**Background**

A builder of linear axes drives each axis with one motor, which bolts to a finished machine plate. He wants a servo motor with its mounting bracket and coupling half, ready to bolt on. The same motor is also sold bare, so its own face must be standard. We make small electric motors.

**Goals**

- 4.18 N m continuous, 11.1 N m peak, 5000 rpm and 1.8 kW from a 460 V three-phase drive.
- With power off, the shaft holds against 4.2 N m. The drive always stops it first. 24 V ±10% is available.
- Position is known after a power cut over at least 3,500 turns, without a battery.
- 420 N radially at the middle of the shaft end and 84 N axially, at full speed, for 20,000 h.
- 3,000 a year, at a works cost below €450.

**Constraints**

- Motor face to IEC 72-1: pilot 80 j6, bolt circle 100, shaft end 16 k6 x 40 with a 5 mm key.
- Machine plate: 10 mm thick, centring collar 47 f7 and 5 high, four M6 clearance holes on a 40 mm square. Screws go in from the machine's side only.
- The machine's shaft carries a size 19 jaw coupling hub, 40 mm across, with three jaws 13 mm long. Its body face stands 41 mm out of the mounting face. The elastic element comes with the motor.
- Cables end in M23 plugs, one for power and one for feedback, and may arrive from either end.
- At most 380 x 150 x 135 mm and 7.5 kg, all included.
- Dry, dusty hall up to 40 °C; IP50.
- Tooling is written off over three years. Assemblers can't measure and shim each motor.

The designer's answer:

**What the axis asks for**

1.8 kW at 5000 rpm is 1800 / 524 = 3.44 N m, so the 4.18 N m applies near standstill and the 11.1 N m during acceleration. A smaller motor with a 3:1 gear would have to turn at 15,000 rpm, and it would bring backlash and a second set of bearings. I drive the shaft directly with a permanent-magnet motor.

The bracket's length follows from the neighbours: 41 mm to the machine hub's face, 1 mm of air, 13 mm of jaws and 40 mm of shaft end make 95 mm. With 213.5 mm of motor and the machine screws parked in their holes, the whole is 323.5 mm long.

**Torque inside an 89 mm square**

I choose eight poles and twelve teeth, one coil on each tooth. Four coils of 48 turns per phase link 0.115 Wb with hot magnets, so 6.1 A (crest) gives 1.5 x 4 x 0.115 x 6.1 = 4.2 N m. At 19 A the same line gives 13.1 N m, so saturation may take 15% before the peak falls short. At 5000 rpm the induced voltage is 0.115 x 2094 = 241 V a phase, against the drive's 460 x √2 / √3 = 376 V. The rest is for the winding's own drop.

In a one-piece stator the slot would open only about 2 mm at the 40 mm bore, and 0.8 mm wire would have to be threaded through it. I split the stator into twelve T-shaped stacks of 218 sheets, 0.35 mm thick, and wind each tooth in the open. That is 7.8 million sheets a year, which pays for a stamping die. PPS end caps and liners of aramid paper insulate the coils, and potting resin, which fills the slots too, carries their heat to the steel. PET liners would be good for about 130 °C, and the thermostat opens only at 150 °C.

The rotor is a steel sleeve with three rows of eight magnets, 3 mm thick, under a 0.4 mm aramid band. It measures 38.8 mm and leaves a gap of 0.6 mm. Cogging repeats every 15°, so each row is turned 5° on from the last. This leaves (1 + 2 cos 20°) / 3, or 96% of the flux.

**Barrel, ends and bearings**

A steel barrel of this section would weigh 2.3 kg instead of 0.8 kg and take the whole to 8.0 kg, over the limit. I extrude it in 6063 with open corner channels for the mounting screws, and turn its bores in one chucking. The front shield, rear housing and cover are die-cast in A380: over 9,000 motors a die costs less than milling these shapes from solid. On the two housings only seats, joint faces, grooves and holes are machined, and the cover isn't machined at all.

The stator is 0.08 mm larger than its seat. At 105 °C aluminium outgrows steel by 80 x 85 x 11e-6 = 0.075 mm, so the fit barely grips there, and I add retaining compound.

The bearing centres are 153 mm apart. 420 N at 20 mm in front of the flange puts 420 x 184 / 153 = 505 N on the front bearing and 85 N on the rear one. With the axial load and 65 N of preload, the front one sees an equivalent of about 600 N. A 6203 (9.56 kN) would last some 13,000 h; a 6204 (12.7 kN) reaches about 31,000 h. Shoulders and retaining rings locate it both ways. The rear 6202 floats against a wave spring, so the shaft can grow.

**Holding without power, and without shims**

Springs must close the brake and current must open it. One friction face would give half the torque for the same springs, so I clamp a disc between two plates. Each spring is pressed 4.05 mm at 10.5 N/mm, which makes 43 N, and six make 255 N. Two faces, a friction of 0.4 and a mean radius of 24 mm hold 2 x 0.4 x 255 x 0.024 = 4.9 N m.

The air gap is 0.15 mm: the spacers' length less the disc and the armature. Nobody will shim it, so the lengths must be right as made. Spacers and armature are ground to ±0.01 and the disc is turned to ±0.02, so the gap lies between 0.11 and 0.19 mm. I estimate that the hot coil at 21.6 V pulls about 430 N at the nominal gap and 300 N at the widest.

The brake sits between rotor and rear bearing, inside the barrel. A flat on it lets the motor's leads pass.

**Position and plugs**

I buy a multi-turn encoder with a geared turn counter: 4096 turns, no battery. Its cone sits in the shaft's end, and a thin sheet-metal tether keeps its case from turning while it follows the shaft's run-out. Two bought M23 angled sockets turn through 180°, so cables can arrive from either end.

Three phase leads and two thermostat leads run along the brake's flat and through a rubber-lined window in the bulkhead, where the two brake leads join them. Eight encoder wires go from a keyed plug to the feedback socket. The earth lead ends on a screwed lug in the rear housing.

**The open bracket**

A closed bell would hide the coupling's clamp screw. I use a frame with two end plates of 8 mm and two walls of 10 mm, open on both sides. In 6061 it comes from a hollow profile that already has the window, so milling is left with the sides, end faces, bores and holes. The recess and the machine's bore are finished in one set-up, which keeps the two shafts in line. The machine's screws can only come from its own side, so the bracket carries the threads.

Open sides also let fingers reach a coupling that turns at 5000 rpm, so a 2 mm aluminium cover closes each of them. Four M3 screws hold it, and it comes off only with a tool. It is notched for the nuts of the motor screws, and no gap there is wider than 4 mm, too little for a fingertip.

The coupling half is an aluminium clamp hub on the key, with a hard polyurethane spider. At 11.1 N m three lobes carry about 240 N each, or 2.3 MPa.

**Putting it together**

The potted stator goes into the warmed barrel. The rotor, already in its front shield, is guided in against the magnets' pull. The brake is built as a unit and screwed to the rear housing, and this closes the barrel with the brake released. Encoder, sockets and cover follow, then hub, spider, bracket and its two side covers. For service, four screws open the cover to the encoder, and the coupling is reached through the bracket's window once a side cover is off.

**Check against the brief**

- Continuous torque: 4.2 N m by calculation. The winding loses 3 x 1.24 Ω x 4.3² = 69 W cold and more when hot, so its temperature in a 40 °C hall is to be tested.
- Peak torque, speed and power: to be tested under load.
- Holding torque: 4.9 N m by calculation, to be tested; below a friction of 0.34 it misses 4.2 N m. Release at 21.6 V is to be tested too.
- Turns remembered: met, 4096 against 3,500.
- Shaft load and life: met by rating life, 31,000 h against 20,000 h. 420 N x 20 mm bends the shaft's 15.4 mm groove at 23 MPa, about 70 with its notch, where C45 endures 200; grease life is to be tested.
- Size: met, 323.5 x 134 x 120 mm, and 338 mm long with the sockets turned to the rear, within 380 x 150 x 135 mm.
- Mass: met, 6.5 kg of the 7.5 kg allowed: 5.6 kg of motor and an estimated 0.9 kg of bracket, side covers, coupling half and screws.
- Standard face, machine plate, coupling and plugs: met in size, with pilot 80, bolt circle 100, shaft end 16 x 40; bore 47, M6 on a 40 mm square; 14 mm between the hubs; two M23 sockets. The fits j6, k6 and the bore's must still be toleranced.
- No shimming: the air gap needs none, but the inner pole stands another 0.01 to 0.09 mm back, and the pull with both at their widest must be worked out against the springs' 255 N.
- IP50: to be tested. There are seals at every joint but none on the shaft, where the bearing's own seal keeps dust out.
- Cost: not costed, so €450 isn't shown; parts, labour and tooling must be priced before release. The castings, the two profiles and the stamped segments serve it.

Some weak spots stay open. I expect the coil to stop pulling in at a gap of about 0.22 mm, so a brake at the top of its tolerance has only 0.03 mm to wear; it is for holding, not stopping. The wear to expect must be set against this, and the coil strengthened if it is more. The bracket has 1.8 mm of metal between its M6 threads and the 47 mm bore. The hub has 1.2 mm between clamp screw hole and shaft. Both walls must be calculated under tightened screws; if one yields, it takes a thicker plate or a smaller clamp screw.

design.py (build123d, millimetres) builds the pieces and their assembly, and ends with product, the parts list, where each made piece names the folder of its shop programs. Its other words: bodies: what moves as one, the first standing still; joins: how the copies of a body hold; joints: a tree, each at 0 in the pose drawn; after: joints that move first; holds_by: the pair that keeps a setting, or hand, or load; stops: copies that meet at the end of a range; springs: their two ends; cables: drawn only; order: each copy with the way it comes from, and how far; show: about six seconds of the product at work; stands: false if it is held, hung or bolted down; mounted: what a wall, door or bench holds; part_of: the larger machine; in_place: wound, tied or threaded where it sits; yearly: how many are made in a year; spec: the ratings, loads, sizes and flows of such a product; drives: what moves each axis; tolerances: datums, sizes and fits that matter, by piece. Part 1 of 3:

FILE: design.py
"""AC servo motor, frame 100, with holding brake, absolute encoder, coupling half and bracket.

Round pieces are built about their own Z, which is the motor's axis and points to the rear.
A "station" is a distance along that axis from the face of the motor's flange. The sockets stand toward -X.
Turned sections are lists of (diameter, z); outlines are lists of (x, y, corner radius).
"""
import math
from functools import cache

from build123d import *


LEAD_IN = 0.5
DRAFT_OUT, DRAFT_IN, DRAFT_SHORT = 1, 1.5, 3
STOCK = 0.5  # on the machined faces of castings and profiles
CLEAR = {3: 3.4, 4: 4.5, 6: 6.6}
PITCH = {2.5: 0.45, 3: 0.5, 4: 0.7, 5: 0.8, 6: 1.0}
CAP_HEAD = {3: 5.5, 4: 7, 6: 10}  # ISO 4762
KEY_SIZE = {3: 2.5, 4: 3, 6: 5}
CORD, CORD_GROOVE_W, CORD_GROOVE_DEPTH = 1.5, 2, 1.15  # O-rings

# Motor face to IEC 72-1: bolt circle 100, pilot 80 j6, shaft end 16 k6 x 40, key 5 x 5 x 25
FRAME, FLANGE_T, FLANGE_CORNER = 89.4, 10, 8
BOLT_CIRCLE, BOLT_HOLE = 100, 7
PILOT_D, PILOT_H = 80, 2.8
END_D, END_L, END_THREAD, END_THREAD_L = 16, 40, 5, 12.5
KEY_W, KEY_L, KEYWAY_DEPTH, KEY_AT = 5, 25, 3, -24.5
KEY_FLOOR = END_D / 2 - KEYWAY_DEPTH
MOTOR_L = 213.5
HALF = FRAME / 2
BOLT_AT = BOLT_CIRCLE / 2 * math.cos(math.radians(45))
BOLTS = [(sx * BOLT_AT, sy * BOLT_AT) for sx, sy in ((1, 1), (-1, 1), (-1, -1), (1, -1))]

# Bracket
BRACKET_L, BRACKET_H, BRACKET_W, BRACKET_FLANGE_W = 95, 120, 65, 90
BRACKET_PLATE, BRACKET_WALL, BRACKET_FLARE, BRACKET_BEVEL = 8, 10, 16, 2
BRACKET_CORNER, WINDOW_CORNER = 2.5, 4
RECESS_D, RECESS_DEPTH, HUB_PASSAGE = PILOT_D + 0.03, 3.5, 60
MACHINE_BORE, MACHINE_SQUARE, MACHINE_THREAD = 47, 40, 6
PARKED_GAP, PARKED_L, MOUNT_L = 9, 20, 30
WASHER_T = 1.6
MACHINE_HOLES = [(sx * MACHINE_SQUARE / 2, sy * MACHINE_SQUARE / 2) for sx, sy in ((1, 1), (-1, 1), (-1, -1), (1, -1))]
FLARE_STEP = (BRACKET_FLANGE_W - BRACKET_W) / 2
FLARE_FROM = -BRACKET_PLATE - math.sqrt(BRACKET_FLARE**2 - (BRACKET_FLARE - FLARE_STEP) ** 2)
AXIS_HEIGHT = BRACKET_H / 2
SIDE_COVER_T, SIDE_COVER_GAP, SIDE_SCREW_L, NUT_NOTCH = 2, 0.5, 8, 13
SIDE_SCREWS = [(station, side * 54) for station in (-85, -32) for side in (1, -1)]  # in the edges of the walls
SIDE_PLACES = [Plane((side * BRACKET_W / 2, 0, 0), x_dir=(0, 0, 1), z_dir=(side, 0, 0)) for side in (1, -1)]

# Jaw coupling, size 19
HUB_D, HUB_L, HUB_BORE, HUB_KEYWAY_TO = 40, 25, END_D + 0.01, 10.3
JAWS, JAW_L, JAW_ROOT_R, JAW_ANGLE, JAW_HOLLOW, JAW_FIRST = 3, 13, 11, 34, 0.5, 23
SLIT, CLAMP_OFFSET, CLAMP_AT, CLAMP_SEAT, CLAMP_BORE, CLAMP_THREAD, CLAMP_L = 1.5, 12.5, 18, 6.5, 10.5, 6, 20
SPIDER_D, SPIDER_T, SPIDER_BORE, SPIDER_PRELOAD = 39.5, 12, 14, 0.1
LOBE_TO_JAW = 90 / JAWS
SLIT_ANGLE, SET_SCREW, SET_SCREW_L = -157, 6, 8  # the slit lies so far from the key
SHAFT_ANGLE = 215  # where the key points

# Stator housing
HOUSING_END = 171
HOUSING_L = HOUSING_END - FLANGE_T
CHANNEL_R, CHANNEL_AT, LAND_DROP = 7, 28.3, 1.4
CROWN_HALF, FACET_TO, FACE_HALF = 12, 19, 24.5
FRONT_BORE, STATOR_SEAT, REAR_BORE = 79, 80, 80.5
TIE_X, TIE_Y, TIE_THREAD, TIE_L, TIE_TAPPED, TIE_DRILLED = 23.5, 38.5, 4, 16, 13, 15.5
TIES = [(sx * TIE_X, sy * TIE_Y) for sx, sy in ((1, 1), (-1, 1), (-1, -1), (1, -1))]
DOWEL_AT, DOWEL_D, DOWEL_L, DOWEL_IN, DOWEL_DRILLED, DOWEL_HOLE, DOWEL_GRIP = (TIE_Y, TIE_X), 3, 8, 5, 7, 3.3, 0.02
DOWEL_ROOM = DOWEL_L - DOWEL_IN + 0.5

# Bearings (bore, outside, width, outside of the inner ring) and their rings
FRONT_BEARING, FRONT_BEARING_AT = (20, 47, 14, 28.6), 4  # 6204, sealed and greased
REAR_BEARING, REAR_BEARING_AT = (15, 35, 11, 21.4), 158.5  # 6202, sealed and greased
BEARING_GRIP, BEARING_PLAY, SHRINK_GRIP, SPIGOT_PLAY = 0.01, 0.01, 0.04, 0.07  # spigots H7/f7
SHAFT_RING_GROOVE, SHAFT_RING_GROOVE_W, SHAFT_RING_T = 19, 1.3, 1.2  # DIN 471, 20
BORE_RING_GROOVE, BORE_RING_GROOVE_W, BORE_RING_T = 49.5, 1.85, 1.75  # DIN 472, 47
WAVE_GAP, WAVE_T, WAVE_OD, WAVE_ID, WAVE_PRESS = 2, 0.4, 34, 28, 0.1
FRONT_BEARING_END = FRONT_BEARING_AT + FRONT_BEARING[2]
REAR_BEARING_END = REAR_BEARING_AT + REAR_BEARING[2]

# Front shield, inside
SEAL_SEAT, BEARING_RELIEF, FRONT_BOSS_D, FRONT_BOSS_END = 35, 41, 56, 22.5
FRONT_SPIGOT_L, FRONT_POCKET_D, FRONT_WEB_AT, FRONT_GROOVE_AT = 6, 72, 2, 12
FRONT_RIBS, FRONT_RIB_T, FRONT_RIB_END = 6, 3, 12
TIE_BORE, TIE_BORE_DEPTH, BOLT_CORE = 8, 4.5, 6
FACE_RIM, PILOT_RIM_D, BOLT_BOSS_D, FACE_LAND = 2.4, 82.4, 12, 22  # round the cored corners of the flange

# Stator: twelve segments of bonded laminations
TEETH, SHEET, SHEETS = 12, 0.35, 218
STACK, STACK_AT = SHEET * SHEETS, 33
STACK_END = STACK_AT + STACK
STATOR_GRIP = 0.08  # the aluminium housing still grips at 105 C
STATOR_D, STATOR_BORE, TOOTH_W, YOKE_AT, SLOT_CORNER = STATOR_SEAT + STATOR_GRIP, 40, 6, 34, 0.5
SHOE_W, SHOE_LIP, SHOE_AT = 8.4, 20.5, 21.7
RIB_AT, RIB_D, RIB_PLAY, PEG_AT, PEG_D, PEG_PLAY = 37.5, 1.6, 0.1, 36.5, 2, 0.2
TOOTH_PITCH, FIRST_TOOTH = 360 / TEETH, 195
TOOTH_ANGLES = [FIRST_TOOTH + k * TOOTH_PITCH for k in range(TEETH)]
LINER_T, LINER_REACH, LINER_LAP = 0.25, 5.3, 1  # the liner stands out of the stack at both ends, and laps the insulators
COIL_FROM, COIL_TO, COIL_GAP, WIRE_D, COIL_END_AT = 22.1, 33.4, 0.6, 0.8, (24.5, 3)
LINER_FROM, LINER_L = COIL_FROM - SLOT_CORNER, STACK + 2 * LINER_LAP
BRIDGE_H, BRIDGE_EDGE, GUIDE_T, FOOT_T, FOOT_TO = 2.5, 1.5, 1.2, 1.4, 38.6
INNER_GUIDE, OUTER_GUIDE = (9.6, 7), (15, 6.4)  # width, height
POST_D, POST_H, PEG_L = 3.4, 10, 3
POTTING_D, POTTING_BORE = 78.6, 40.4
BOARD_D, BOARD_BORE, BOARD_T = 78, 43, 1.6
BOARD_AT = STACK_END + POST_H
BOARD_END = BOARD_AT + BOARD_T
COIL_HOLE, PEG_HOLE, LEAD_HOLE, THERMOSTAT_HOLE = 1.1, PEG_D + PEG_PLAY, 1.7, 1.4
LEAD_R, LEAD_ANGLES = 35.5, (189, 180, 171)  # U, V, W
THERMOSTAT, THERMOSTAT_R, THERMOSTAT_ANGLE, THERMOSTAT_PINS = (11, 5, 3.4), 31.5, 210, (35.5, 1.3)
STUB = 1  # how far wire ends stand out of the board

# Rotor: eight poles in three rows
POLES, MAGNET_ROWS, MAGNET_L, MAGNET_T, MAGNET_W, BAND_T = 8, 3, 25.4, 3, 11.6, 0.4
SLEEVE_D, SLEEVE_BORE, SLEEVE_L = 32, 24, MAGNET_ROWS * MAGNET_L
ROTOR_D = SLEEVE_D + 2 * MAGNET_T
ROW_SKEW = 360 / math.lcm(POLES, TEETH) / MAGNET_ROWS  # each row is turned on from the last, so that their cogging cancels
MAGNETS = [(360 * k / POLES + row * ROW_SKEW, STACK_AT + row * MAGNET_L) for row in range(MAGNET_ROWS) for k in range(POLES)]  # angle, station

# Brake: closed by six springs, holds 4.9 N m, and is released by 24 V +-10%
BULKHEAD_AT = 158
BRAKE_D, BRAKE_L, BRAKE_BORE, BRAKE_FLAT = 72, 20, 31, 30
BRAKE_POCKET_D, BRAKE_POCKET_DEPTH, CORE_D, CORE_RIM_D, CORE_RIM_T, COIL_SUNK = 54, 15, 42, 44.5, 1.5, 0.6
BRAKE_BOLT_R, BRAKE_THREAD, BRAKE_BOLT_ANGLES = 31, 4, (0, 120, 240)
SPRING_ANGLES = [a + side * 20 for a in BRAKE_BOLT_ANGLES for side in (-1, 1)]
SPRING_D, SPRING_WIRE, SPRING_COILS, SPRING_FREE, SPRING_POCKET_D, SPRING_POCKET_DEPTH = 5.2, 0.9, 8, 16.2, 5.5, 12
BRAKE_LEAD_AT, BRAKE_LEAD_HOLE = (-25, 0), 3.6
AIR_GAP, PLATE_T, DISC_D, DISC_T, LINING_BORE, DISC_RELIEF = 0.15, 4.5, 52, 3, 44, 0.3
RESIDUAL_GAP = 0.05  # the inner pole stands back, so that the armature can't stick
GAP_TURNED, GAP_GROUND = 0.02, 0.01  # plus or minus, on the lengths that set the two gaps
COUNTERPLATE_D, COUNTERPLATE_BORE, LUG_R, COUNTERSINK = 57, 36, 6.5, 9
SPACER_D, SPACER_BORE, SPACER_PLAY = 7, 4.3, 0.3
SPLINE_MODULE, SPLINE_TEETH, SPLINE_PLAY, BRAKE_HUB_BORE, BRAKE_HUB_L, BRAKE_HUB_AT = 1, 28, 0.18, 20, 10, 126
BRAKE_HUB_GRIP = 0.05
BRAKE_AT = BULKHEAD_AT - BRAKE_L
ARMATURE_AT = BRAKE_AT - AIR_GAP - PLATE_T
DISC_AT = ARMATURE_AT - DISC_T
COUNTERPLATE_AT = DISC_AT - PLATE_T
SPACER_L, SPRING_FITTED = BRAKE_AT - DISC_AT, SPRING_POCKET_DEPTH + AIR_GAP

# Shaft, behind the flange
COLLAR_D, SHAFT_END, STEP_DOWN, RELIEF_W, RELIEF_DEPTH = 27, 175, 0.5, 2, 0.3
TAPER_D, TAPER_L, TAPER, ENCODER_THREAD, ENCODER_TAPPED = 9, 7.5, 1 / 3, 4, 16  # the encoder's 1:3 cone

# Rear housing; z = 0 is its joint face
REAR_L, REAR_FLANGE_T, REAR_TOP_HALF, PLATFORM_HALF = 32, 5, 19.2, 34.5
REAR_SPIGOT_L = HOUSING_END - BULKHEAD_AT
BULKHEAD_T, WELL_D, LEDGE_AT, REAR_WALL, SOCKET_WALL, REAR_GROOVE_AT = 5, 71, 3, 4.5, 8, -5
REAR_BOSS_D, REAR_BOSS_FLOOR, REAR_BOSS_HOLE = 42, 2.5, 26
LEAD_WINDOW, LEAD_WINDOW_AT, BUSH_WALL, BUSH_RIM = (12.2, 18, 3.5), (-28.3, 0), 0.8, 1.2
BUSH_GRIP, BUSH_BARB, BUSH_BARB_W = 0.15, 0.7, 10
EARTH_R, EARTH_ANGLE, EARTH_BOSS_D, EARTH_BOSS_H, EARTH_THREAD, LUG_T, LUG_REACH = 29, 147, 8, 4, 4, 0.8, 6.5
EARTH_WASHER = (9, 4.3, 0.5)  # DIN 137, pressed flat
SMALL_THREAD, SMALL_TAPPED, SMALL_DRILLED = 3, 8, 9.5
COVER_SCREW_R, GASKET_T, GASKET_GAP = 39.4, 1, 0.8
PIP_AT, PIP_D, PIP_HOLE = (41, 5), 2.6, 3  # stops beside each cover screw, which set the gasket's squeeze
COVER_T, CROWN_D, CROWN_WALL, CROWN_EDGE, CROWN_DRAFT = 3.2, 64, 2.5, 4, 10
COVER_AT = HOUSING_END + REAR_L + GASKET_GAP
FLOOR_AT = BULKHEAD_T - REAR_SPIGOT_L
REAR_SEAT_END = REAR_BEARING_END + WAVE_GAP - HOUSING_END

# Encoder
ENCODER_D, ENCODER_L, ENCODER_SHAFT_D, ENCODER_SCREW_L, ENCODER_SCREW_AT = 50, 30, 12, 40, 201.5
TETHER_AT, TETHER_T, TETHER_RING, TETHER_EAR_W, TETHER_EAR_L = 176.5, 0.3, (18, 49), 14, 7.5
LINK_AT, LINK_W, LINK_L, LINK_SLIT, LINK_NECK, LINK_ROOT = 20, 1.2, 27, 2.4, 5, 1  # the tether's four links
TETHER_EAR_R, TETHER_POST_D, TETHER_WEB = 29, 8, 6.5  # the posts leave room for a tap's chuck at the wall and for a driver at the encoder
TETHER_SCREW_R, TETHER_SCREW_ANGLES, TETHER_THREAD, TETHER_HOLE, TETHER_SLOT = 21.2, (0, 180), 2.5, 2.7, 8
PLUG_ANGLE, PLUG_R, PLUG_AT, PLUG, PLUG_GRIP = 245, 28, 19, (3.6, 8, 11), 0.06
PLUG_ROWS, PLUG_PITCH = 1.5, 2  # two rows of four poles
ENCODER_FOOT, ENCODER_FOOT_D = 0.8, 6.4  # two feet hold the case clear of the tether
ENCODER_AT = TETHER_AT + TETHER_T + ENCODER_FOOT
TETHER_POSTS = [(0, TETHER_EAR_R), (0, -TETHER_EAR_R)]

# M23 angled sockets; z = 0 is the seat, z the swivel's axis, +x the mouth
SOCKET_AT, SOCKET_SPACING, SOCKET_HOLE, SOCKET_SQUARE, SOCKET_SCREW_SQUARE = 188, 38, 16, 28, 22.6
SOCKET_PLATE, SOCKET_BLOCK, SOCKET_NECK_AT, SOCKET_NECK_D, SOCKET_JOURNAL, SOCKET_WAY = 3, 5.7, 10.3, 24, 19, 14
ELBOW_AXIS, ELBOW_D, ELBOW_BACK, ELBOW_FRONT, ELBOW_CAP, ELBOW_BORE = 28.5, 25, 15, 21, 6, 21
ELBOW_RISE, ELBOW_END, FLUTES, FLUTE_D, FLUTE_DEPTH = 3, (-6.5, 6.5, -8, 16, 2.5), 7, 2.2, 0.5
NOSE_D, NOSE_BORE, MOUTH_AT, INSERT_FROM, INSERT_FACE, CONTACT_FROM, CONTACT_TO = 23, 19.5, 40, 17, 30, 15, 37.5
SOCKET_SEAL, SOCKET_SPIGOT = 18, 6
SOCKET_SCREWS = [(sx * SOCKET_SCREW_SQUARE / 2, sy * SOCKET_SCREW_SQUARE / 2) for sx in (1, -1) for sy in (1, -1)]
SOCKET_SCREW_L, SOCKET_TAPPED, SOCKET_DRILLED = 8, 5.8, 6.6  # blind, so that no screw passes the seal
SOCKET_HOLE_DEPTH = SOCKET_WALL + 1

BOTTOM = (Align.CENTER, Align.CENTER, Align.MIN)
TOP = (Align.CENTER, Align.CENTER, Align.MAX)


def polar(radius, angle):
    return radius * math.cos(math.radians(angle)), radius * math.sin(math.radians(angle))


def turn(point, angle):
    c, s = polar(1, angle)
    return point[0] * c - point[1] * s, point[0] * s + point[1] * c


def lean(height, angle):
    return height * math.tan(math.radians(angle))


def both_sides(corners):
    """Completes an outline of which the +y half is given."""
    return corners + [(x, -y, r) for x, y, r in reversed(corners) if y]


def outline(corners, plane=Plane.XY):
    clockwise = sum((b[0] - a[0]) * (b[1] + a[1]) for a, b in zip(corners, corners[1:] + corners[:1])) > 0
    with BuildSketch(plane) as sketch:
        with BuildLine():
            Polyline([c[:2] for c in (corners[::-1] if clockwise else corners)], close=True)
        make_face()
        for x, y, radius in corners:
            if radius:
                fillet(sketch.vertices().sort_by_distance((x, y, 0))[0], radius)
    return sketch.sketch


def drafted(corners, z, height, angle):
    """A prism on an outline that narrows upward by the angle; it widens if that is negative."""
    with BuildPart() as prism:
        extrude(outline(corners, Plane.XY.offset(z)), height, dir=(0, 0, 1))
        draft(prism.faces().filter_by(Axis.Z, reverse=True), Plane.XY.offset(z), angle)
    return prism.part


def half_section(points):
    with BuildSketch(Plane.XZ) as sketch:
        with BuildLine():
            Polyline([(d / 2, z) for d, z in dict.fromkeys(points)], close=True)
        make_face()
    return sketch.sketch


def bush_section(outside, bore, length, edge=LEAD_IN):
    c = 2 * edge
    return [(bore + c, 0), (outside - c, 0), (outside, edge), (outside, length - edge), (outside - c, length), (bore + c, length), (bore, length - edge), (bore, edge)]


@cache
def blind_hole(d, depth, drilled, drill=None, point=118):
    """A tapped or reamed hole down from z = 0, with the drill's run-on and point."""
    drill = drill or d - PITCH[d]
    with BuildPart() as hole:
        revolve(half_section([(0, 0), (d, 0), (d, -depth), (drill, -depth), (drill, -drilled), (0, -drilled - lean(drill / 2, 90 - point / 2))]), Axis.Z)
    return hole.part


def facing_front(z):
    return Plane((0, 0, z), x_dir=(1, 0, 0), z_dir=(0, 0, -1))


def seen_from_front(points):
    return [(x, -y) for x, y in points]


BRAKE_BOLTS = [polar(BRAKE_BOLT_R, a) for a in BRAKE_BOLT_ANGLES]
SPRING_POCKETS = [polar(BRAKE_BOLT_R, a) for a in SPRING_ANGLES]
COVER_SCREWS = [polar(COVER_SCREW_R, a) for a in (0, 90, 180, 270)]
COVER_PIPS = [turn((PIP_AT[0], side * PIP_AT[1]), a) for a in (0, 90, 180, 270) for side in (-1, 1)]
TETHER_SCREWS = [polar(TETHER_SCREW_R, a) for a in TETHER_SCREW_ANGLES]
EARTH_AT = polar(EARTH_R, EARTH_ANGLE)
COIL_ENDS = [[turn((COIL_END_AT[0], side * COIL_END_AT[1]), a) for side in (-1, 1)] for a in TOOTH_ANGLES]
LEAD_PADS = [polar(LEAD_R, a) for a in LEAD_ANGLES]
THERMOSTAT_ENDS = [turn((THERMOSTAT_PINS[0], side * THERMOSTAT_PINS[1]), THERMOSTAT_ANGLE) for side in (-1, 1)]
POWER_PINS = [polar(5.4, a) for a in (315, 45, 135, 225)]  # A, B, C, D
BRAKE_PINS = [(0, 0)] + [polar(6.8, a) for a in (0, 90, 180, 270)]  # E, F, G, H, L
FEEDBACK_PINS = [polar(6.9, 360 * k / 11) for k in range(11)] + [polar(3.6, 72 * k) for k in range(5)] + [(0, 0)]  # 1 to 17


# ---------------------------------------------------------------- bracket and coupling
def rectangle(x0, x1, y0, y1, radius):
    return [(x0, y0, radius), (x1, y0, radius), (x1, y1, radius), (x0, y1, radius)]


BRACKET_PROFILE = rectangle(-BRACKET_H / 2, BRACKET_H / 2, -BRACKET_L - STOCK, STOCK, BRACKET_CORNER)
BRACKET_WINDOW = rectangle(BRACKET_WALL - BRACKET_H / 2, BRACKET_H / 2 - BRACKET_WALL, BRACKET_PLATE - BRACKET_L, -BRACKET_PLATE, WINDOW_CORNER)


def make_bracket():
    with BuildPart() as bracket:
        with BuildSketch(Plane.XZ):
            with BuildLine():
                Polyline((0, -BRACKET_L), (BRACKET_W / 2, -BRACKET_L), (BRACKET_W / 2, FLARE_FROM))
                TangentArc((BRACKET_W / 2, FLARE_FROM), (BRACKET_FLANGE_W / 2, -BRACKET_PLATE), tangent=(0, 1))
                Polyline((BRACKET_FLANGE_W / 2, -BRACKET_PLATE), (BRACKET_FLANGE_W / 2, 0), (0, 0))
                mirror(about=Plane.YZ)
            make_face()
        extrude(amount=BRACKET_H / 2, both=True)
        rims = bracket.edges().filter_by(lambda e: abs(e.center().Y) > BRACKET_H / 2 - 1 and abs(e.center().X) > BRACKET_W / 2 - 1)
        chamfer(rims, BRACKET_BEVEL)
        extrude(outline(BRACKET_PROFILE, Plane.YZ), BRACKET_FLANGE_W, both=True, mode=Mode.INTERSECT)
        extrude(outline(BRACKET_WINDOW, Plane.YZ), BRACKET_FLANGE_W, both=True, mode=Mode.SUBTRACT)
        bores = [(0, 0), (RECESS_D + 2 * LEAD_IN, 0), (RECESS_D, -LEAD_IN), (RECESS_D, -RECESS_DEPTH), (HUB_PASSAGE, -RECESS_DEPTH), (HUB_PASSAGE, -BRACKET_L / 2),
                 (MACHINE_BORE, -BRACKET_L / 2), (MACHINE_BORE, LEAD_IN - BRACKET_L), (MACHINE_BORE + 2 * LEAD_IN, -BRACKET_L), (0, -BRACKET_L)]
        revolve(half_section(bores), Axis.Z, mode=Mode.SUBTRACT)
        with Locations(BOLTS):
            Cylinder(CLEAR[6] / 2, BRACKET_PLATE, align=TOP, mode=Mode.SUBTRACT)
        with Locations(Plane.XY.offset(-BRACKET_L)), Locations(MACHINE_HOLES):
            Cylinder(MACHINE_THREAD / 2, BRACKET_PLATE, align=BOTTOM, mode=Mode.SUBTRACT)
        with Locations(SIDE_PLACES), Locations(SIDE_SCREWS):
            add(blind_hole(SMALL_THREAD, SMALL_TAPPED, SMALL_DRILLED), mode=Mode.SUBTRACT)
    return bracket.part


def make_side_cover():
    """Closes one open side of the bracket, with notches for the motor screws' nuts; x is the station, and z = 0 the bracket's side."""
    edge, neck = BRACKET_H / 2 - BRACKET_BEVEL, BRACKET_H / 2 - BRACKET_WALL - SIDE_COVER_GAP
    step, end, notch_end = FLARE_FROM - 1, -BRACKET_PLATE - SIDE_COVER_GAP, FLANGE_T - MOUNT_L - SIDE_COVER_GAP
    outer, inner = BOLT_AT + NUT_NOTCH / 2, BOLT_AT - NUT_NOTCH / 2
    corners = both_sides([(1 - BRACKET_L, edge, 2.5), (step, edge, 2.5), (step, neck, 0), (end, neck, WINDOW_CORNER),
                          (end, outer, 0), (notch_end, outer, 1), (notch_end, inner, 1), (end, inner, 0)])
    with BuildPart() as cover:
        extrude(outline(corners), SIDE_COVER_T)
        with Locations(SIDE_SCREWS):
            Hole(CLEAR[3] / 2)
    return cover.part


def jaw_flank(side):
    """Root, waist and tip of a jaw's hollow flank; the jaw lies along +x."""
    tip_r = HUB_D / 2 + 1
    half = side * JAW_ANGLE / 2
    return polar(JAW_ROOT_R, half), turn(((JAW_ROOT_R + tip_r) / 2, -side * JAW_HOLLOW), half), polar(tip_r, half)


def jaw_outline():
    right, left = jaw_flank(-1), jaw_flank(1)
    with BuildSketch() as jaw:
        with BuildLine():
            ThreePointArc(right)
            ThreePointArc(right[2], (HUB_D / 2 + 1, 0), left[2])
            ThreePointArc(left)
            Line(left[0], right[0])
        make_face()
    return jaw.sketch


CLAMP_PLACE = Rot(0, 0, SLIT_ANGLE) * Pos(CLAMP_OFFSET, 0, CLAMP_AT) * Rot(-90, 0, 0)


def make_coupling_hub():
    with BuildPart() as hub:
        with BuildSketch():
            with PolarLocations(0, JAWS, SLIT_ANGLE + JAW_FIRST):
                add(jaw_outline())
        extrude(amount=-JAW_L)
        Cylinder(HUB_D / 2, HUB_L, align=BOTTOM)
        c = 2 * LEAD_IN
        blank = [(HUB_BORE, -JAW_L), (HUB_D - c, -JAW_L), (HUB_D, LEAD_IN - JAW_L), (HUB_D, HUB_L - LEAD_IN), (HUB_D - c, HUB_L), (HUB_BORE + c, HUB_L), (HUB_BORE, HUB_L - LEAD_IN)]
        revolve(half_section(blank), Axis.Z, mode=Mode.INTERSECT)
        Box(HUB_KEYWAY_TO, KEY_W, HUB_L, align=(Align.MIN, Align.CENTER, Align.MIN), mode=Mode.SUBTRACT)
        with Locations(Plane.YZ), Locations((0, CLAMP_AT)):
            Cylinder(SET_SCREW / 2, HUB_D, align=BOTTOM, mode=Mode.SUBTRACT)
        with Locations(Rot(0, 0, SLIT_ANGLE)):
            Box(HUB_D, SLIT, HUB_L, align=(Align.MIN, Align.CENTER, Align.MIN), mode=Mode.SUBTRACT)
        with Locations(CLAMP_PLACE):
            Cylinder(CLAMP_THREAD / 2, HUB_D, align=TOP, mode=Mode.SUBTRACT)
            Cylinder(CLEAR[CLAMP_THREAD] / 2, HUB_D, align=BOTTOM, mode=Mode.SUBTRACT)
            with Locations((0, 0, CLAMP_SEAT)):
                Cylinder(CLAMP_BORE / 2, HUB_D, align=BOTTOM, mode=Mode.SUBTRACT)
    return hub.part


def make_spider():
    """Six crowned lobes, a little wider than the room between the jaws; z = 0 is the parting."""
    with BuildPart() as spider:
        with BuildSketch() as star:
            Circle(SPIDER_D / 2)
            with PolarLocations(0, 2 * JAWS, LOBE_TO_JAW):
                add(offset(jaw_outline().face(), -SPIDER_PRELOAD, mode=Mode.PRIVATE), mode=Mode.SUBTRACT)
            fillet(star.vertices().filter_by(lambda v: math.hypot(v.X, v.Y) > SPIDER_D / 2 - 1), 1.2)
        extrude(amount=SPIDER_T / 2)
        draft(spider.faces().filter_by(Axis.Z, reverse=True), Plane.XY, DRAFT_OUT)
        Cone(SPIDER_BORE / 2, SPIDER_BORE / 2 + lean(SPIDER_T / 2, DRAFT_OUT), SPIDER_T / 2, align=BOTTOM, mode=Mode.SUBTRACT)
        mirror(about=Plane.XY)
    return spider.part


# ---------------------------------------------------------------- housings
LAND = HALF - LAND_DROP
HOUSING_QUARTER = [(HALF, FACE_HALF, 1), (LAND, FACE_HALF + LAND_DROP, 0.6), (LAND, CHANNEL_AT, 1.2), (CHANNEL_AT, CHANNEL_AT, CHANNEL_R),
                   (CHANNEL_AT, LAND, 1.5), (FACET_TO, LAND, 6), (CROWN_HALF, HALF, 6)]
HOUSING_OUTLINE = both_sides(HOUSING_QUARTER + [(-x, y, r) for x, y, r in reversed(HOUSING_QUARTER)])
STATOR_SHOULDER, SEAT_RELIEF_D = STACK_AT - FLANGE_T, STATOR_SEAT + 2 * RELIEF_DEPTH
HOUSING_BORE = [(REAR_BORE + 1, HOUSING_L), (REAR_BORE, HOUSING_L - 1), (REAR_BORE, STATOR_SHOULDER + STACK + 2), (STATOR_SEAT, STATOR_SHOULDER + STACK + 1),
                (STATOR_SEAT, STATOR_SHOULDER), (FRONT_BORE, STATOR_SHOULDER), (FRONT_BORE, 1), (FRONT_BORE + 1, 0)]


def make_stator_housing():
    with BuildPart() as housing:
        extrude(outline(HOUSING_OUTLINE), HOUSING_L)
        revolve(half_section([(0, HOUSING_L), *HOUSING_BORE, (0, 0)]), Axis.Z, mode=Mode.SUBTRACT)
        revolve(groove(SEAT_RELIEF_D, FRONT_BORE, STATOR_SHOULDER, RELIEF_W), Axis.Z, mode=Mode.SUBTRACT)  # lets the first sheet lie flat on the shoulder
        for end, dowel in ((facing_front(0), seen_from_front([DOWEL_AT])), (Plane.XY.offset(HOUSING_L), [DOWEL_AT])):
            with Locations(end):
                with Locations(TIES):
                    add(blind_hole(TIE_THREAD, TIE_TAPPED, TIE_DRILLED), mode=Mode.SUBTRACT)
                with Locations(dowel):
                    add(blind_hole(DOWEL_D - DOWEL_GRIP, DOWEL_DRILLED - 0.5, DOWEL_DRILLED, DOWEL_D - 0.2), mode=Mode.SUBTRACT)
    return housing.part


FRONT_SPIGOT_D, FRONT_SPIGOT_END = FRONT_BORE - SPIGOT_PLAY, FLANGE_T + FRONT_SPIGOT_L
FRONT_GROOVE_D, REAR_GROOVE_D = FRONT_BORE - 2 * CORD_GROOVE_DEPTH, REAR_BORE - 2 * CORD_GROOVE_DEPTH
FRONT_SEAT = [(FRONT_BEARING[1] + 2 * LEAD_IN, FRONT_BOSS_END), (FRONT_BEARING[1], FRONT_BOSS_END - LEAD_IN), (FRONT_BEARING[1], FRONT_BEARING_AT),
              (BEARING_RELIEF, FRONT_BEARING_AT), (BEARING_RELIEF, FRONT_BEARING_AT - LEAD_IN), (SEAL_SEAT, FRONT_BEARING_AT - LEAD_IN), (SEAL_SEAT, -PILOT_H)]
PILOT_FACE = [(PILOT_D - 2 * LEAD_IN, -PILOT_H), (PILOT_D, LEAD_IN - PILOT_H), (PILOT_D, 0)]
FRONT_SPIGOT = [(FRONT_SPIGOT_D - 2 * LEAD_IN, FRONT_SPIGOT_END), (FRONT_SPIGOT_D, FRONT_SPIGOT_END - LEAD_IN), (FRONT_SPIGOT_D, FLANGE_T)]


def groove(root, mouth, start, width):
    return half_section([(root, start), (mouth, start), (mouth, start + width), (root, start + width)])


def face_pocket():
    """Cores out one corner of the flange, between the pilot and the boss of a mounting hole."""
    with BuildPart() as pocket:
        with BuildSketch(Plane.XY.offset(-STOCK)) as corner:
            add(outline(rectangle(FACE_LAND / 2, HALF - FACE_RIM, FACE_LAND / 2, HALF - FACE_RIM, 0)))
            Circle(PILOT_RIM_D / 2, mode=Mode.SUBTRACT)
            add(outline(rectangle(BOLT_AT - BOLT_BOSS_D / 2, FRAME, BOLT_AT - BOLT_BOSS_D / 2, FRAME, BOLT_BOSS_D / 2)), mode=Mode.SUBTRACT)
            fillet(corner.vertices().filter_by(lambda v: max(v.X, v.Y) > HALF - 2 * FACE_RIM), 0.8)
        extrude(amount=TIE_BORE_DEPTH)
        draft(pocket.faces().filter_by(Axis.Z, reverse=True), Plane.XY.offset(-STOCK), DRAFT_SHORT)
    return pocket.part


@cache
def front_shield_casting():
    """As die-cast; the die parts at the rear of the flange."""
    with BuildPart() as casting:
        with BuildSketch(Plane.XY.offset(FLANGE_T + STOCK)):
            RectangleRounded(FRAME, FRAME, FLANGE_CORNER)
        extrude(amount=-FLANGE_T - 2 * STOCK, taper=DRAFT_OUT)
        with BuildSketch(Plane.XY.offset(-STOCK)):
            Circle(PILOT_D / 2 + STOCK)
        extrude(amount=STOCK - PILOT_H, taper=DRAFT_SHORT)
        with BuildSketch(Plane.XY.offset(FLANGE_T + STOCK)):
            Circle(FRONT_BORE / 2 + STOCK)
        extrude(amount=FRONT_SPIGOT_L - STOCK, taper=DRAFT_SHORT)
        with BuildSketch(Plane.XY.offset(FRONT_WEB_AT)):
            Circle(FRONT_POCKET_D / 2 - 0.5)
        extrude(amount=FRONT_SPIGOT_END - FRONT_WEB_AT, taper=-DRAFT_SHORT, mode=Mode.SUBTRACT)
        with BuildSketch(Plane.XY.offset(FRONT_WEB_AT)):
            Circle(FRONT_BOSS_D / 2 + 0.5)
        extrude(amount=FRONT_BOSS_END - FRONT_WEB_AT, taper=2)
        fillet(casting.edges().filter_by(lambda e: abs(e.center().Z - FRONT_WEB_AT) < 0.01 and e.geom_type == GeomType.CIRCLE), 1.5)
        with BuildSketch(Plane.XY.offset(FRONT_WEB_AT)):
            with PolarLocations((FRONT_POCKET_D + FRONT_BOSS_D) / 4, FRONT_RIBS):
                Rectangle((FRONT_POCKET_D - FRONT_BOSS_D) / 2 + 4, FRONT_RIB_T + 0.5)
        extrude(amount=FRONT_RIB_END - FRONT_WEB_AT, taper=DRAFT_SHORT)
        fillet(casting.edges(Select.NEW), 0.8)
        seat, hole = FRONT_BEARING[1] - STOCK, SEAL_SEAT - STOCK
        cored = [(0, FRONT_BOSS_END), (seat, FRONT_BOSS_END), (seat - 1.2, FRONT_BEARING_AT + STOCK), (hole, FRONT_BEARING_AT + STOCK), (hole - 1, -PILOT_H), (0, -PILOT_H)]
        revolve(half_section(cored), Axis.Z, mode=Mode.SUBTRACT)
        with Locations(Plane.XY.offset(-STOCK)), Locations(BOLTS):
            Cone(BOLT_CORE / 2 - 0.3, BOLT_CORE / 2 + 0.3, FLANGE_T + 2 * STOCK, align=BOTTOM, mode=Mode.SUBTRACT)
        with PolarLocations(0, len(BOLTS)):
            add(face_pocket(), mode=Mode.SUBTRACT)
    return casting.part


def make_front_shield():
    with BuildPart() as shield:
        add(front_shield_casting())
        revolve(half_section([(0, -PILOT_H), *PILOT_FACE, (2 * FRAME, 0), (2 * FRAME, FLANGE_T), *FRONT_SPIGOT[::-1], (FRONT_SPIGOT[0][0], FRONT_BOSS_END), (0, FRONT_BOSS_END)]), Axis.Z, mode=Mode.INTERSECT)
        revolve(half_section([(0, FRONT_BOSS_END), *FRONT_SEAT, (0, -PILOT_H)]), Axis.Z, mode=Mode.SUBTRACT)
        revolve(groove(FRONT_GROOVE_D, FRAME, FRONT_GROOVE_AT, CORD_GROOVE_W), Axis.Z, mode=Mode.SUBTRACT)
        revolve(groove(BORE_RING_GROOVE, SEAL_SEAT, FRONT_BEARING_END, BORE_RING_GROOVE_W), Axis.Z, mode=Mode.SUBTRACT)
        with Locations(facing_front(0)):
            with Locations(BOLTS):
                Hole(BOLT_HOLE / 2, FLANGE_T)
            with Locations(TIES):
                CounterBoreHole(CLEAR[TIE_THREAD] / 2, TIE_BORE / 2, TIE_BORE_DEPTH, FLANGE_T)
        with Locations((*DOWEL_AT, FLANGE_T)):
            add(blind_hole(DOWEL_HOLE, DOWEL_ROOM, DOWEL_ROOM, DOWEL_HOLE), mode=Mode.SUBTRACT)
    return shield.part


PLATFORM = HALF + 2 * STOCK  # the sockets' face as cast
REAR_FLANGE_OUTLINE = both_sides([(HALF, FACE_HALF + 3, 2), (CHANNEL_AT + 5, CHANNEL_AT, 3), (CHANNEL_AT, CHANNEL_AT + 5, 3), (CHANNEL_AT, LAND, 1.5), (FACET_TO, HALF, 6),
                                  (-FACET_TO, HALF, 6), (-CHANNEL_AT, LAND, 1.5), (-CHANNEL_AT, PLATFORM_HALF, 3), (-PLATFORM, PLATFORM_HALF, 2.5)])


def rear_outline(inset=0.0, platform=HALF):
    """The section of the rear housing behind its flange, and of the gasket and the cover."""
    top, step, side, face = HALF - inset, REAR_TOP_HALF - inset, PLATFORM_HALF - inset, FACE_HALF + 2.5 - inset
    return both_sides([(top, face, 2.5), (CHANNEL_AT + 4.5 - inset, face, 3), (CHANNEL_AT - 2 - inset, side, 3), (step, side, 3.5), (step, top, 2.5),
                       (-step, top, 2.5), (-step, side, 3.5), (-platform, side, 2.5)])


ROOM, LOBE, SOCKET_ROOM = HALF - REAR_WALL, REAR_TOP_HALF - REAR_WALL, HALF - SOCKET_WALL
REAR_ROOM = both_sides([(34, 0, 4.2), (ROOM, 6, 1.5), (ROOM, 21, 2.5), (30.2, 21, 3), (LOBE, 34.5, 3), (LOBE, ROOM, 2.5), (6, ROOM, 1.5), (0, 34, 4.2), (-6, ROOM, 1.5),
                        (-LOBE, ROOM, 2.5), (-LOBE, 34, 3), (-20, 30, 3), (-SOCKET_ROOM, 30, 2), (-SOCKET_ROOM, 4, 3), (-35.8, 0, 5)])
REAR_SPIGOT_D = REAR_BORE - SPIGOT_PLAY
REAR_SPIGOT = [(REAR_SPIGOT_D - 2 * LEAD_IN, -REAR_SPIGOT_L), (REAR_SPIGOT_D, LEAD_IN - REAR_SPIGOT_L), (REAR_SPIGOT_D, 0)]
REAR_SEAT_D, REAR_BOSS_END = REAR_BEARING[1] + BEARING_PLAY, REAR_SEAT_END + REAR_BOSS_FLOOR
REAR_SEAT = [(REAR_SEAT_D + 2 * LEAD_IN, -REAR_SPIGOT_L), (REAR_SEAT_D, LEAD_IN - REAR_SPIGOT_L), (REAR_SEAT_D, REAR_SEAT_END), (REAR_BOSS_HOLE, REAR_SEAT_END), (REAR_BOSS_HOLE, REAR_BOSS_END)]
SOCKET_PLACES = [Plane((-HALF, side * SOCKET_SPACING / 2, SOCKET_AT - HOUSING_END), x_dir=(0, 0, -1), z_dir=(-1, 0, 0)) for side in (1, -1)]  # power, feedback


@cache
def rear_housing_casting():
    """As die-cast; the die parts at the joint face."""
    front = -REAR_SPIGOT_L - STOCK
    with BuildPart() as casting:
        add(drafted(REAR_FLANGE_OUTLINE, -STOCK, REAR_FLANGE_T + STOCK, DRAFT_OUT))
        add(drafted(rear_outline(0.2, PLATFORM - 0.2), REAR_FLANGE_T, REAR_L - REAR_FLANGE_T, DRAFT_OUT))
        with BuildSketch(Plane.XY.offset(-STOCK)):
            Circle(REAR_BORE / 2 + 1.5 * STOCK)
        extrude(amount=-REAR_SPIGOT_L, taper=DRAFT_IN)
        add(drafted(REAR_ROOM, LEDGE_AT, REAR_L - LEDGE_AT, -DRAFT_IN), mode=Mode.SUBTRACT)
        with BuildSketch(Plane.XY.offset(FLOOR_AT)):
            Circle(WELL_D / 2)
        extrude(amount=LEDGE_AT - FLOOR_AT, taper=-DRAFT_IN, mode=Mode.SUBTRACT)
        with BuildSketch(Plane.XY.offset(FLOOR_AT)):
            Circle(REAR_BOSS_D / 2 + 0.4)
        extrude(amount=REAR_BOSS_END - FLOOR_AT, taper=2)
        fillet(casting.edges().filter_by(lambda e: abs(e.center().Z - FLOOR_AT) < 0.01 and e.geom_type == GeomType.CIRCLE), 0.8)
        with BuildSketch(Plane.XY.offset(FLOOR_AT)):
            with PolarLocations(TETHER_EAR_R + TETHER_WEB / 2, len(TETHER_POSTS), 90):
                SlotCenterToCenter(TETHER_WEB, TETHER_POST_D)
        extrude(amount=TETHER_AT - HOUSING_END - FLOOR_AT, taper=2)
        with BuildSketch(Plane.XY.offset(FLOOR_AT)):
            with Locations(EARTH_AT):
                Circle(EARTH_BOSS_D / 2 + 0.2)
        extrude(amount=EARTH_BOSS_H, taper=DRAFT_SHORT)
        with BuildSketch(Plane.XY.offset(front)):
            with Locations(LEAD_WINDOW_AT):
                RectangleRounded(*LEAD_WINDOW)
        extrude(amount=BULKHEAD_T + STOCK + 1, taper=-DRAFT_SHORT, mode=Mode.SUBTRACT)
        seat, hole = REAR_BEARING[1] - STOCK, REAR_BOSS_HOLE - 2 * STOCK
        cored = [(0, front), (seat, front), (seat - 1.2, REAR_SEAT_END - STOCK), (hole, REAR_SEAT_END - STOCK), (hole - 0.5, REAR_BOSS_END), (0, REAR_BOSS_END)]
        revolve(half_section(cored), Axis.Z, mode=Mode.SUBTRACT)
    return casting.part


def make_rear_housing():
    with BuildPart() as housing:
        add(rear_housing_casting())
        revolve(half_section([*REAR_SEAT[::-1], *REAR_SPIGOT, (2 * FRAME, 0), (2 * FRAME, REAR_L), (REAR_BOSS_HOLE, REAR_L)]), Axis.Z, mode=Mode.INTERSECT)
        revolve(groove(REAR_GROOVE_D, FRAME, REAR_GROOVE_AT, CORD_GROOVE_W), Axis.Z, mode=Mode.SUBTRACT)
        split(bisect_by=Plane.YZ.offset(-HALF))
        with Locations(SOCKET_PLACES):
            CounterSinkHole(SOCKET_HOLE / 2, SOCKET_HOLE / 2 + LEAD_IN, SOCKET_HOLE_DEPTH, 90)
            with Locations(SOCKET_SCREWS):
                add(blind_hole(SMALL_THREAD, SOCKET_TAPPED, SOCKET_DRILLED, point=180), mode=Mode.SUBTRACT)
        with Locations(TIES):
            Cylinder(CLEAR[TIE_THREAD] / 2, REAR_FLANGE_T, align=BOTTOM, mode=Mode.SUBTRACT)
        with Locations(facing_front(0)), Locations(seen_from_front([DOWEL_AT])):
            add(blind_hole(DOWEL_HOLE, DOWEL_ROOM, DOWEL_ROOM, DOWEL_HOLE), mode=Mode.SUBTRACT)
        with Locations(Plane.XY.offset(-REAR_SPIGOT_L)):
            with Locations(BRAKE_BOLTS):
                Cylinder(CLEAR[BRAKE_THREAD] / 2, BULKHEAD_T, align=BOTTOM, mode=Mode.SUBTRACT)
            with Locations(EARTH_AT):
                Cylinder(EARTH_THREAD / 2, BULKHEAD_T + EARTH_BOSS_H, align=BOTTOM, mode=Mode.SUBTRACT)
        for z, places in ((REAR_L, COVER_SCREWS), (TETHER_AT - HOUSING_END, TETHER_POSTS)):
            with Locations(Plane.XY.offset(z)), Locations(places):
                add(blind_hole(SMALL_THREAD, SMALL_TAPPED, SMALL_DRILLED), mode=Mode.SUBTRACT)
    return housing.part


COVER_OUTLINE = rear_outline(0.6)
CROWN_H = MOTOR_L - COVER_AT


def make_encoder_cover():
    with BuildPart() as cover:
        add(drafted(COVER_OUTLINE, 0, COVER_T, DRAFT_SHORT))
        fillet(cover.edges().group_by(Axis.Z)[-1], 1)
        with BuildSketch(Plane.XY.offset(COVER_T)):
            Circle(CROWN_D / 2)
        extrude(amount=CROWN_H - COVER_T, taper=CROWN_DRAFT)
        fillet(cover.edges().group_by(Axis.Z)[-1], CROWN_EDGE)
        fillet(cover.edges().filter_by(GeomType.CIRCLE).filter_by(lambda e: abs(e.radius - CROWN_D / 2) < 0.01), 1)
        with BuildSketch():
            Circle(CROWN_D / 2 - CROWN_WALL + lean(COVER_T, CROWN_DRAFT))
        extrude(amount=CROWN_H - CROWN_WALL, taper=CROWN_DRAFT, mode=Mode.SUBTRACT)
        fillet(cover.edges().filter_by_position(Axis.Z, CROWN_H - CROWN_WALL - 0.01, CROWN_H - CROWN_WALL + 0.01).sort_by(SortBy.LENGTH)[-1], CROWN_EDGE - CROWN_WALL)
        with Locations(COVER_SCREWS):
            Cone(CLEAR[3] / 2, CLEAR[3] / 2 + lean(COVER_T, DRAFT_SHORT), COVER_T, align=BOTTOM, mode=Mode.SUBTRACT)
        with Locations(COVER_PIPS):
            Cone(PIP_D / 2 - lean(GASKET_GAP, CROWN_DRAFT), PIP_D / 2, GASKET_GAP, align=TOP)
    return cover.part


GASKET_OPENING = both_sides([(32, 0, 4), (ROOM, 8, 1.5), (ROOM, 21, 2.5), (30, 21, 3), (LOBE, 33.5, 3), (LOBE, ROOM, 2.5), (8, ROOM, 1.5), (0, 32, 4), (-8, ROOM, 1.5),
                             (-LOBE, ROOM, 2.5), (-LOBE, 33.5, 3), (-20, 30, 3), (-SOCKET_ROOM, 30, 3), (-SOCKET_ROOM, 6, 1.5), (-32, 0, 4)])


def make_cover_gasket():
    with BuildPart() as gasket:
        extrude(outline(COVER_OUTLINE), GASKET_T)
        extrude(outline(GASKET_OPENING), GASKET_T, mode=Mode.SUBTRACT)
        with Locations(COVER_SCREWS):
            Hole(CLEAR[3] / 2)
        with Locations(COVER_PIPS):
            Hole(PIP_HOLE / 2)
    return gasket.part


def make_lead_bush():
    """Lines the bulkhead's window, so that no lead chafes on the casting. It stops on the brake, and a barb keeps it in; z = 0 is the bulkhead's front."""
    width, length, radius = LEAD_WINDOW
    x, y = width / 2 + lean(STOCK, DRAFT_SHORT), length / 2 + lean(STOCK, DRAFT_SHORT)
    with BuildPart() as bush:
        add(drafted(rectangle(-x - BUSH_GRIP, x + BUSH_GRIP, -y - BUSH_GRIP, y + BUSH_GRIP, radius), 0, BULKHEAD_T + BUSH_RIM, -DRAFT_SHORT))
        add(drafted(rectangle(BUSH_WALL - x, x - BUSH_WALL, BUSH_WALL - y, y - BUSH_WALL, radius - BUSH_WALL), 0, BULKHEAD_T + BUSH_RIM, -DRAFT_SHORT), mode=Mode.SUBTRACT)
        barb = [(BUSH_WALL - x, 0, 0), (-x - BUSH_BARB, 0, 0), (-x - BUSH_BARB, -0.4, 0), (0.2 - x, -2, 0), (BUSH_WALL - x - 0.1, -2, 0)]
        extrude(outline(barb, Plane.XZ), BUSH_BARB_W / 2, both=True)
    return bush.part


# ---------------------------------------------------------------- stator; a tooth lies along +x
def lamination_outline():
    edge = TOOTH_PITCH / 2
    slot = both_sides([(STATOR_BORE / 2 - 2, SHOE_W / 2, 0), (SHOE_LIP, SHOE_W / 2, 0.4), (SHOE_AT, TOOTH_W / 2, 0.6), (YOKE_AT, TOOTH_W / 2, SLOT_CORNER),
                       (YOKE_AT, lean(YOKE_AT, edge), 0), (STATOR_D, lean(STATOR_D, edge), 0)])
    with BuildSketch() as tee:
        add(outline(slot))
        Circle(STATOR_D / 2, mode=Mode.INTERSECT)
        Circle(STATOR_BORE / 2, mode=Mode.SUBTRACT)
        with Locations(polar(RIB_AT, edge)):
            Circle(RIB_D / 2)
        with Locations(polar(RIB_AT, -edge)):
            Circle((RIB_D + RIB_PLAY) / 2, mode=Mode.SUBTRACT)
    return tee.sketch


def make_lamination():
    with BuildPart() as lamination:
        extrude(lamination_outline(), SHEET)
        with Locations((PEG_AT, 0)):
            Hole(PEG_D / 2)
    return lamination.part


WOUND_W = TOOTH_W + 2 * LINER_T


@cache
def make_insulator():
    """End cap of a tooth: bridge, two coil guides, a post for the board, and a peg at each side."""
    inner, outer = LINER_FROM, YOKE_AT
    with BuildPart() as insulator:
        with Locations((inner - GUIDE_T / 2, 0)):
            Box(outer - inner + GUIDE_T, TOOTH_W, BRIDGE_H, align=(Align.MIN, Align.CENTER, Align.MIN))
        fillet(insulator.edges().filter_by(Axis.X).group_by(Axis.Z)[-1], BRIDGE_EDGE)
        for x, (width, height) in ((inner - GUIDE_T / 2, INNER_GUIDE), (outer + GUIDE_T / 2, OUTER_GUIDE)):
            with BuildSketch():
                with Locations((x, 0)):
                    RectangleRounded(GUIDE_T, width, 0.4)
            extrude(amount=height, taper=DRAFT_OUT)
        foot = outer + GUIDE_T / 2
        add(drafted(both_sides([(foot, OUTER_GUIDE[0] / 2 - 1, 0), (FOOT_TO, POST_D, 1)]), 0, FOOT_T, DRAFT_OUT))
        with Locations((PEG_AT, 0)):
            Cone(POST_D / 2 + lean(POST_H, DRAFT_OUT), POST_D / 2, POST_H, align=BOTTOM)
            Cylinder(PEG_D / 2, POST_H + PEG_L, align=BOTTOM)
            Cylinder((PEG_D - PEG_PLAY) / 2, PEG_L, align=TOP)
    return insulator.part


def liner_face(inset):
    """The corners of the liner's outer face, or of one that lies so far inside it: shoe, flank, yoke and flap."""
    edge = TOOTH_PITCH / 2
    shoe, flank, yoke, radius = LINER_FROM + inset, TOOTH_W / 2 + inset, YOKE_AT - inset, SLOT_CORNER - inset
    tip = Vector(COIL_FROM, lean(COIL_FROM, edge) - COIL_GAP / 2) + Vector(polar(LINER_T - inset, 90 + edge))
    return [(shoe, LINER_REACH, 0), (shoe, flank, radius), (yoke, flank, radius), (yoke, tip.Y + lean(yoke - tip.X, edge), radius), (tip.X, tip.Y, 0)]


@cache
def make_slot_liner():
    """Wraps one side of a coil; the flap, which parts the phases, is laid down after winding. Centred on the stack's length."""
    with BuildPart() as liner:
        extrude(outline(liner_face(0) + liner_face(LINER_T)[::-1]), LINER_L / 2, both=True)
    return liner.part


@cache
def make_coil():
    """48 turns that fill half a slot on each side of the tooth, with both wire ends; centred on the stack's length."""
    eye = STACK + 2 * BRIDGE_H
    with BuildPart() as coil:
        for x in (COIL_FROM, COIL_TO):
            build = lean(x, TOOTH_PITCH / 2) - COIL_GAP / 2 - WOUND_W / 2
            with BuildSketch(Plane.YZ.offset(x)):
                RectangleRounded(WOUND_W + 2 * build, eye + 2 * build, BRIDGE_EDGE + build)
        loft(ruled=True)
        with BuildSketch(Plane.YZ):
            RectangleRounded(WOUND_W, eye, BRIDGE_EDGE)
        extrude(amount=STATOR_D, mode=Mode.SUBTRACT)
        with Locations([(COIL_END_AT[0], side * COIL_END_AT[1], eye / 2 + 0.5) for side in (-1, 1)]):
            Cylinder(WIRE_D / 2, POST_H + BOARD_T + STUB - BRIDGE_H - 0.5, align=BOTTOM)
    return coil.part


@cache
def make_thermostat():
    """Lies in the valley between two coil ends; z = 0 is the end of the stack."""
    with BuildPart() as thermostat:
        with Locations((THERMOSTAT_R, 0, POST_H)):
            Box(*THERMOSTAT, align=TOP)
        fillet(thermostat.edges().filter_by(Axis.X), 1)
        with Locations([(THERMOSTAT_PINS[0], side * THERMOSTAT_PINS[1], POST_H) for side in (-1, 1)]):
            Cylinder(0.6, BOARD_T + STUB, align=BOTTOM)
    return thermostat.part


def make_potting(rear):
    """The resin round one set of coil ends; z = 0 is the end of the stack."""
    with BuildPart() as potting:
        revolve(groove(POTTING_BORE, POTTING_D, 0, POST_H), Axis.Z)
        with PolarLocations(0, TEETH, FIRST_TOOTH):
            add(make_insulator(), mode=Mode.SUBTRACT)
            with Locations(Pos(0, 0, -STACK / 2) * Rot(0 if rear else 180, 0, 0)):
                add(make_coil(), mode=Mode.SUBTRACT)
            with Locations([Pos(0, 0, -STACK / 2) * Rot(side, 0, 0) for side in (0, 180)]):
                add(make_slot_liner(), mode=Mode.SUBTRACT)
        if rear:
            add(make_thermostat(), rotation=(0, 0, THERMOSTAT_ANGLE), mode=Mode.SUBTRACT)
    return potting.part

def make_connection_board():
    with BuildPart() as board:
        with BuildSketch():
            Circle(BOARD_D / 2)
            Circle(BOARD_BORE / 2, mode=Mode.SUBTRACT)
            for places, d in (([p for ends in COIL_ENDS for p in ends], COIL_HOLE), ([polar(PEG_AT, a) for a in TOOTH_ANGLES], PEG_HOLE),
                              (LEAD_PADS, LEAD_HOLE), (THERMOSTAT_ENDS, THERMOSTAT_HOLE)):
                with Locations(places):
                    Circle(d / 2, mode=Mode.SUBTRACT)
        extrude(amount=BOARD_T)
    return board.part


# ---------------------------------------------------------------- rotor
# Ground seats: diameter, from, to
SEATS = [(END_D, -END_L, 0), (FRONT_BEARING[0] + BEARING_GRIP, 0, FRONT_BEARING_END), (SLEEVE_BORE + SHRINK_GRIP, STACK_AT, STACK_AT + SLEEVE_L),
         (BRAKE_HUB_BORE + BRAKE_HUB_GRIP, BRAKE_HUB_AT, BRAKE_HUB_AT + BRAKE_HUB_L), (REAR_BEARING[0] + BEARING_GRIP, REAR_BEARING_AT, REAR_BEARING_END)]
# Grooves: root diameter, from, width
FRONT_GROOVES = [(SHAFT_RING_GROOVE, FRONT_BEARING_AT - SHAFT_RING_GROOVE_W, SHAFT_RING_GROOVE_W)] + [(d - 2 * RELIEF_DEPTH, end - RELIEF_W, RELIEF_W) for d, _, end in SEATS[:2]]
REAR_GROOVES = [(d - 2 * RELIEF_DEPTH, start, RELIEF_W) for d, start, _ in SEATS[2:]]
TAPER_SMALL = TAPER_D - TAPER * TAPER_L


def shaft_front(stock=0.0):
    """The outside from the shaft end to the collar, with stock on the seats."""
    points = []
    for d, start, end in SEATS[:2]:
        points += [(d - 2 * LEAD_IN, start), (d + 2 * stock, start + LEAD_IN + stock), (d + 2 * stock, end)]
    return points + [(COLLAR_D - 2 * LEAD_IN, FRONT_BEARING_END), (COLLAR_D, FRONT_BEARING_END + LEAD_IN), (COLLAR_D, STACK_AT)]


def shaft_rear(stock=0.0):
    """The outside from the encoder's end to the collar; each seat has a thinner lead ahead of it."""
    points, ahead = [], SHAFT_END
    for d, start, end in reversed(SEATS[2:]):
        lead = round(d) - STEP_DOWN
        points += [(lead - 0.6, ahead), (lead, ahead - 0.3), (lead, end + 1), (d + 2 * stock, end), (d + 2 * stock, start)]
        ahead = start
    return points + [(COLLAR_D, STACK_AT)]


def make_shaft():
    with BuildPart() as shaft:
        revolve(half_section([(0, -END_L), *shaft_front()[:-1], *shaft_rear()[::-1], (TAPER_D, SHAFT_END), (TAPER_SMALL, SHAFT_END - TAPER_L), (0, SHAFT_END - TAPER_L)]), Axis.Z)
        for root, start, width in FRONT_GROOVES + REAR_GROOVES:
            revolve(groove(root, 2 * COLLAR_D, start, width), Axis.Z, mode=Mode.SUBTRACT)
        with Locations(facing_front(-END_L)):
            add(blind_hole(END_THREAD, END_THREAD_L, END_THREAD_L + 4), mode=Mode.SUBTRACT)
        with Locations((0, 0, SHAFT_END)):
            add(blind_hole(ENCODER_THREAD, ENCODER_TAPPED, ENCODER_TAPPED + 3), mode=Mode.SUBTRACT)
        with BuildSketch(Plane.YZ.offset(KEY_FLOOR)):
            with Locations((0, KEY_AT)):
                SlotOverall(KEY_L, KEY_W, rotation=90)
        extrude(amount=KEY_W, mode=Mode.SUBTRACT)
    return shaft.part


def make_key():
    with BuildPart() as key:
        with BuildSketch(Plane.YZ):
            SlotOverall(KEY_L, KEY_W, rotation=90)
        extrude(amount=KEY_W)
    return key.part


def make_bush(outside, bore, length, edge=LEAD_IN):
    with BuildPart() as bush:
        revolve(half_section(bush_section(outside, bore, length, edge)), Axis.Z)
    return bush.part


def make_ring(outside, bore, length):
    with BuildPart() as ring:
        revolve(groove(bore, outside, 0, length), Axis.Z)
    return ring.part


def make_rotor_sleeve():
    return make_bush(SLEEVE_D, SLEEVE_BORE, SLEEVE_L)


def make_magnet():
    with BuildPart() as magnet:
        with BuildSketch():
            Circle(ROTOR_D / 2)
            Circle(SLEEVE_D / 2 + 0.03, mode=Mode.SUBTRACT)  # the glue line
            Rectangle(ROTOR_D, MAGNET_W, align=(Align.MIN, Align.CENTER), mode=Mode.INTERSECT)
        extrude(amount=MAGNET_L)
    return magnet.part


# ---------------------------------------------------------------- brake
def spline_outline(root_d, tip_d, thicker=0.0):
    """Involute teeth of 20 degrees, the first along +x."""
    pitch_r = SPLINE_MODULE * SPLINE_TEETH / 2
    base_r = pitch_r * math.cos(math.radians(20))

    def half_angle(r):
        involute = lambda at: math.tan(a := math.acos(min(1, base_r / at))) - a
        return math.degrees((math.pi * SPLINE_MODULE / 2 + thicker) / (2 * pitch_r) + involute(pitch_r) - involute(r))

    radii, step = (root_d / 2, pitch_r, tip_d / 2), 360 / SPLINE_TEETH
    with BuildSketch() as teeth:
        with BuildLine():
            for k in range(SPLINE_TEETH):
                up, down = ([polar(r, k * step + side * half_angle(r)) for r in radii] for side in (-1, 1))
                ThreePointArc(up)
                ThreePointArc(up[2], polar(radii[2], k * step), down[2])
                ThreePointArc(down)
                Line(down[0], polar(radii[0], (k + 1) * step - half_angle(radii[0])))
        make_face()
    return teeth.sketch


SPLINE_TIP, SPLINE_ROOT = SPLINE_MODULE * (SPLINE_TEETH + 2), SPLINE_MODULE * (SPLINE_TEETH - 2.5)


def make_brake_hub():
    with BuildPart() as hub:
        extrude(spline_outline(SPLINE_ROOT, SPLINE_TIP + 0.2), BRAKE_HUB_L)
        revolve(half_section(bush_section(SPLINE_TIP, BRAKE_HUB_BORE, BRAKE_HUB_L)), Axis.Z, mode=Mode.INTERSECT)
    return hub.part
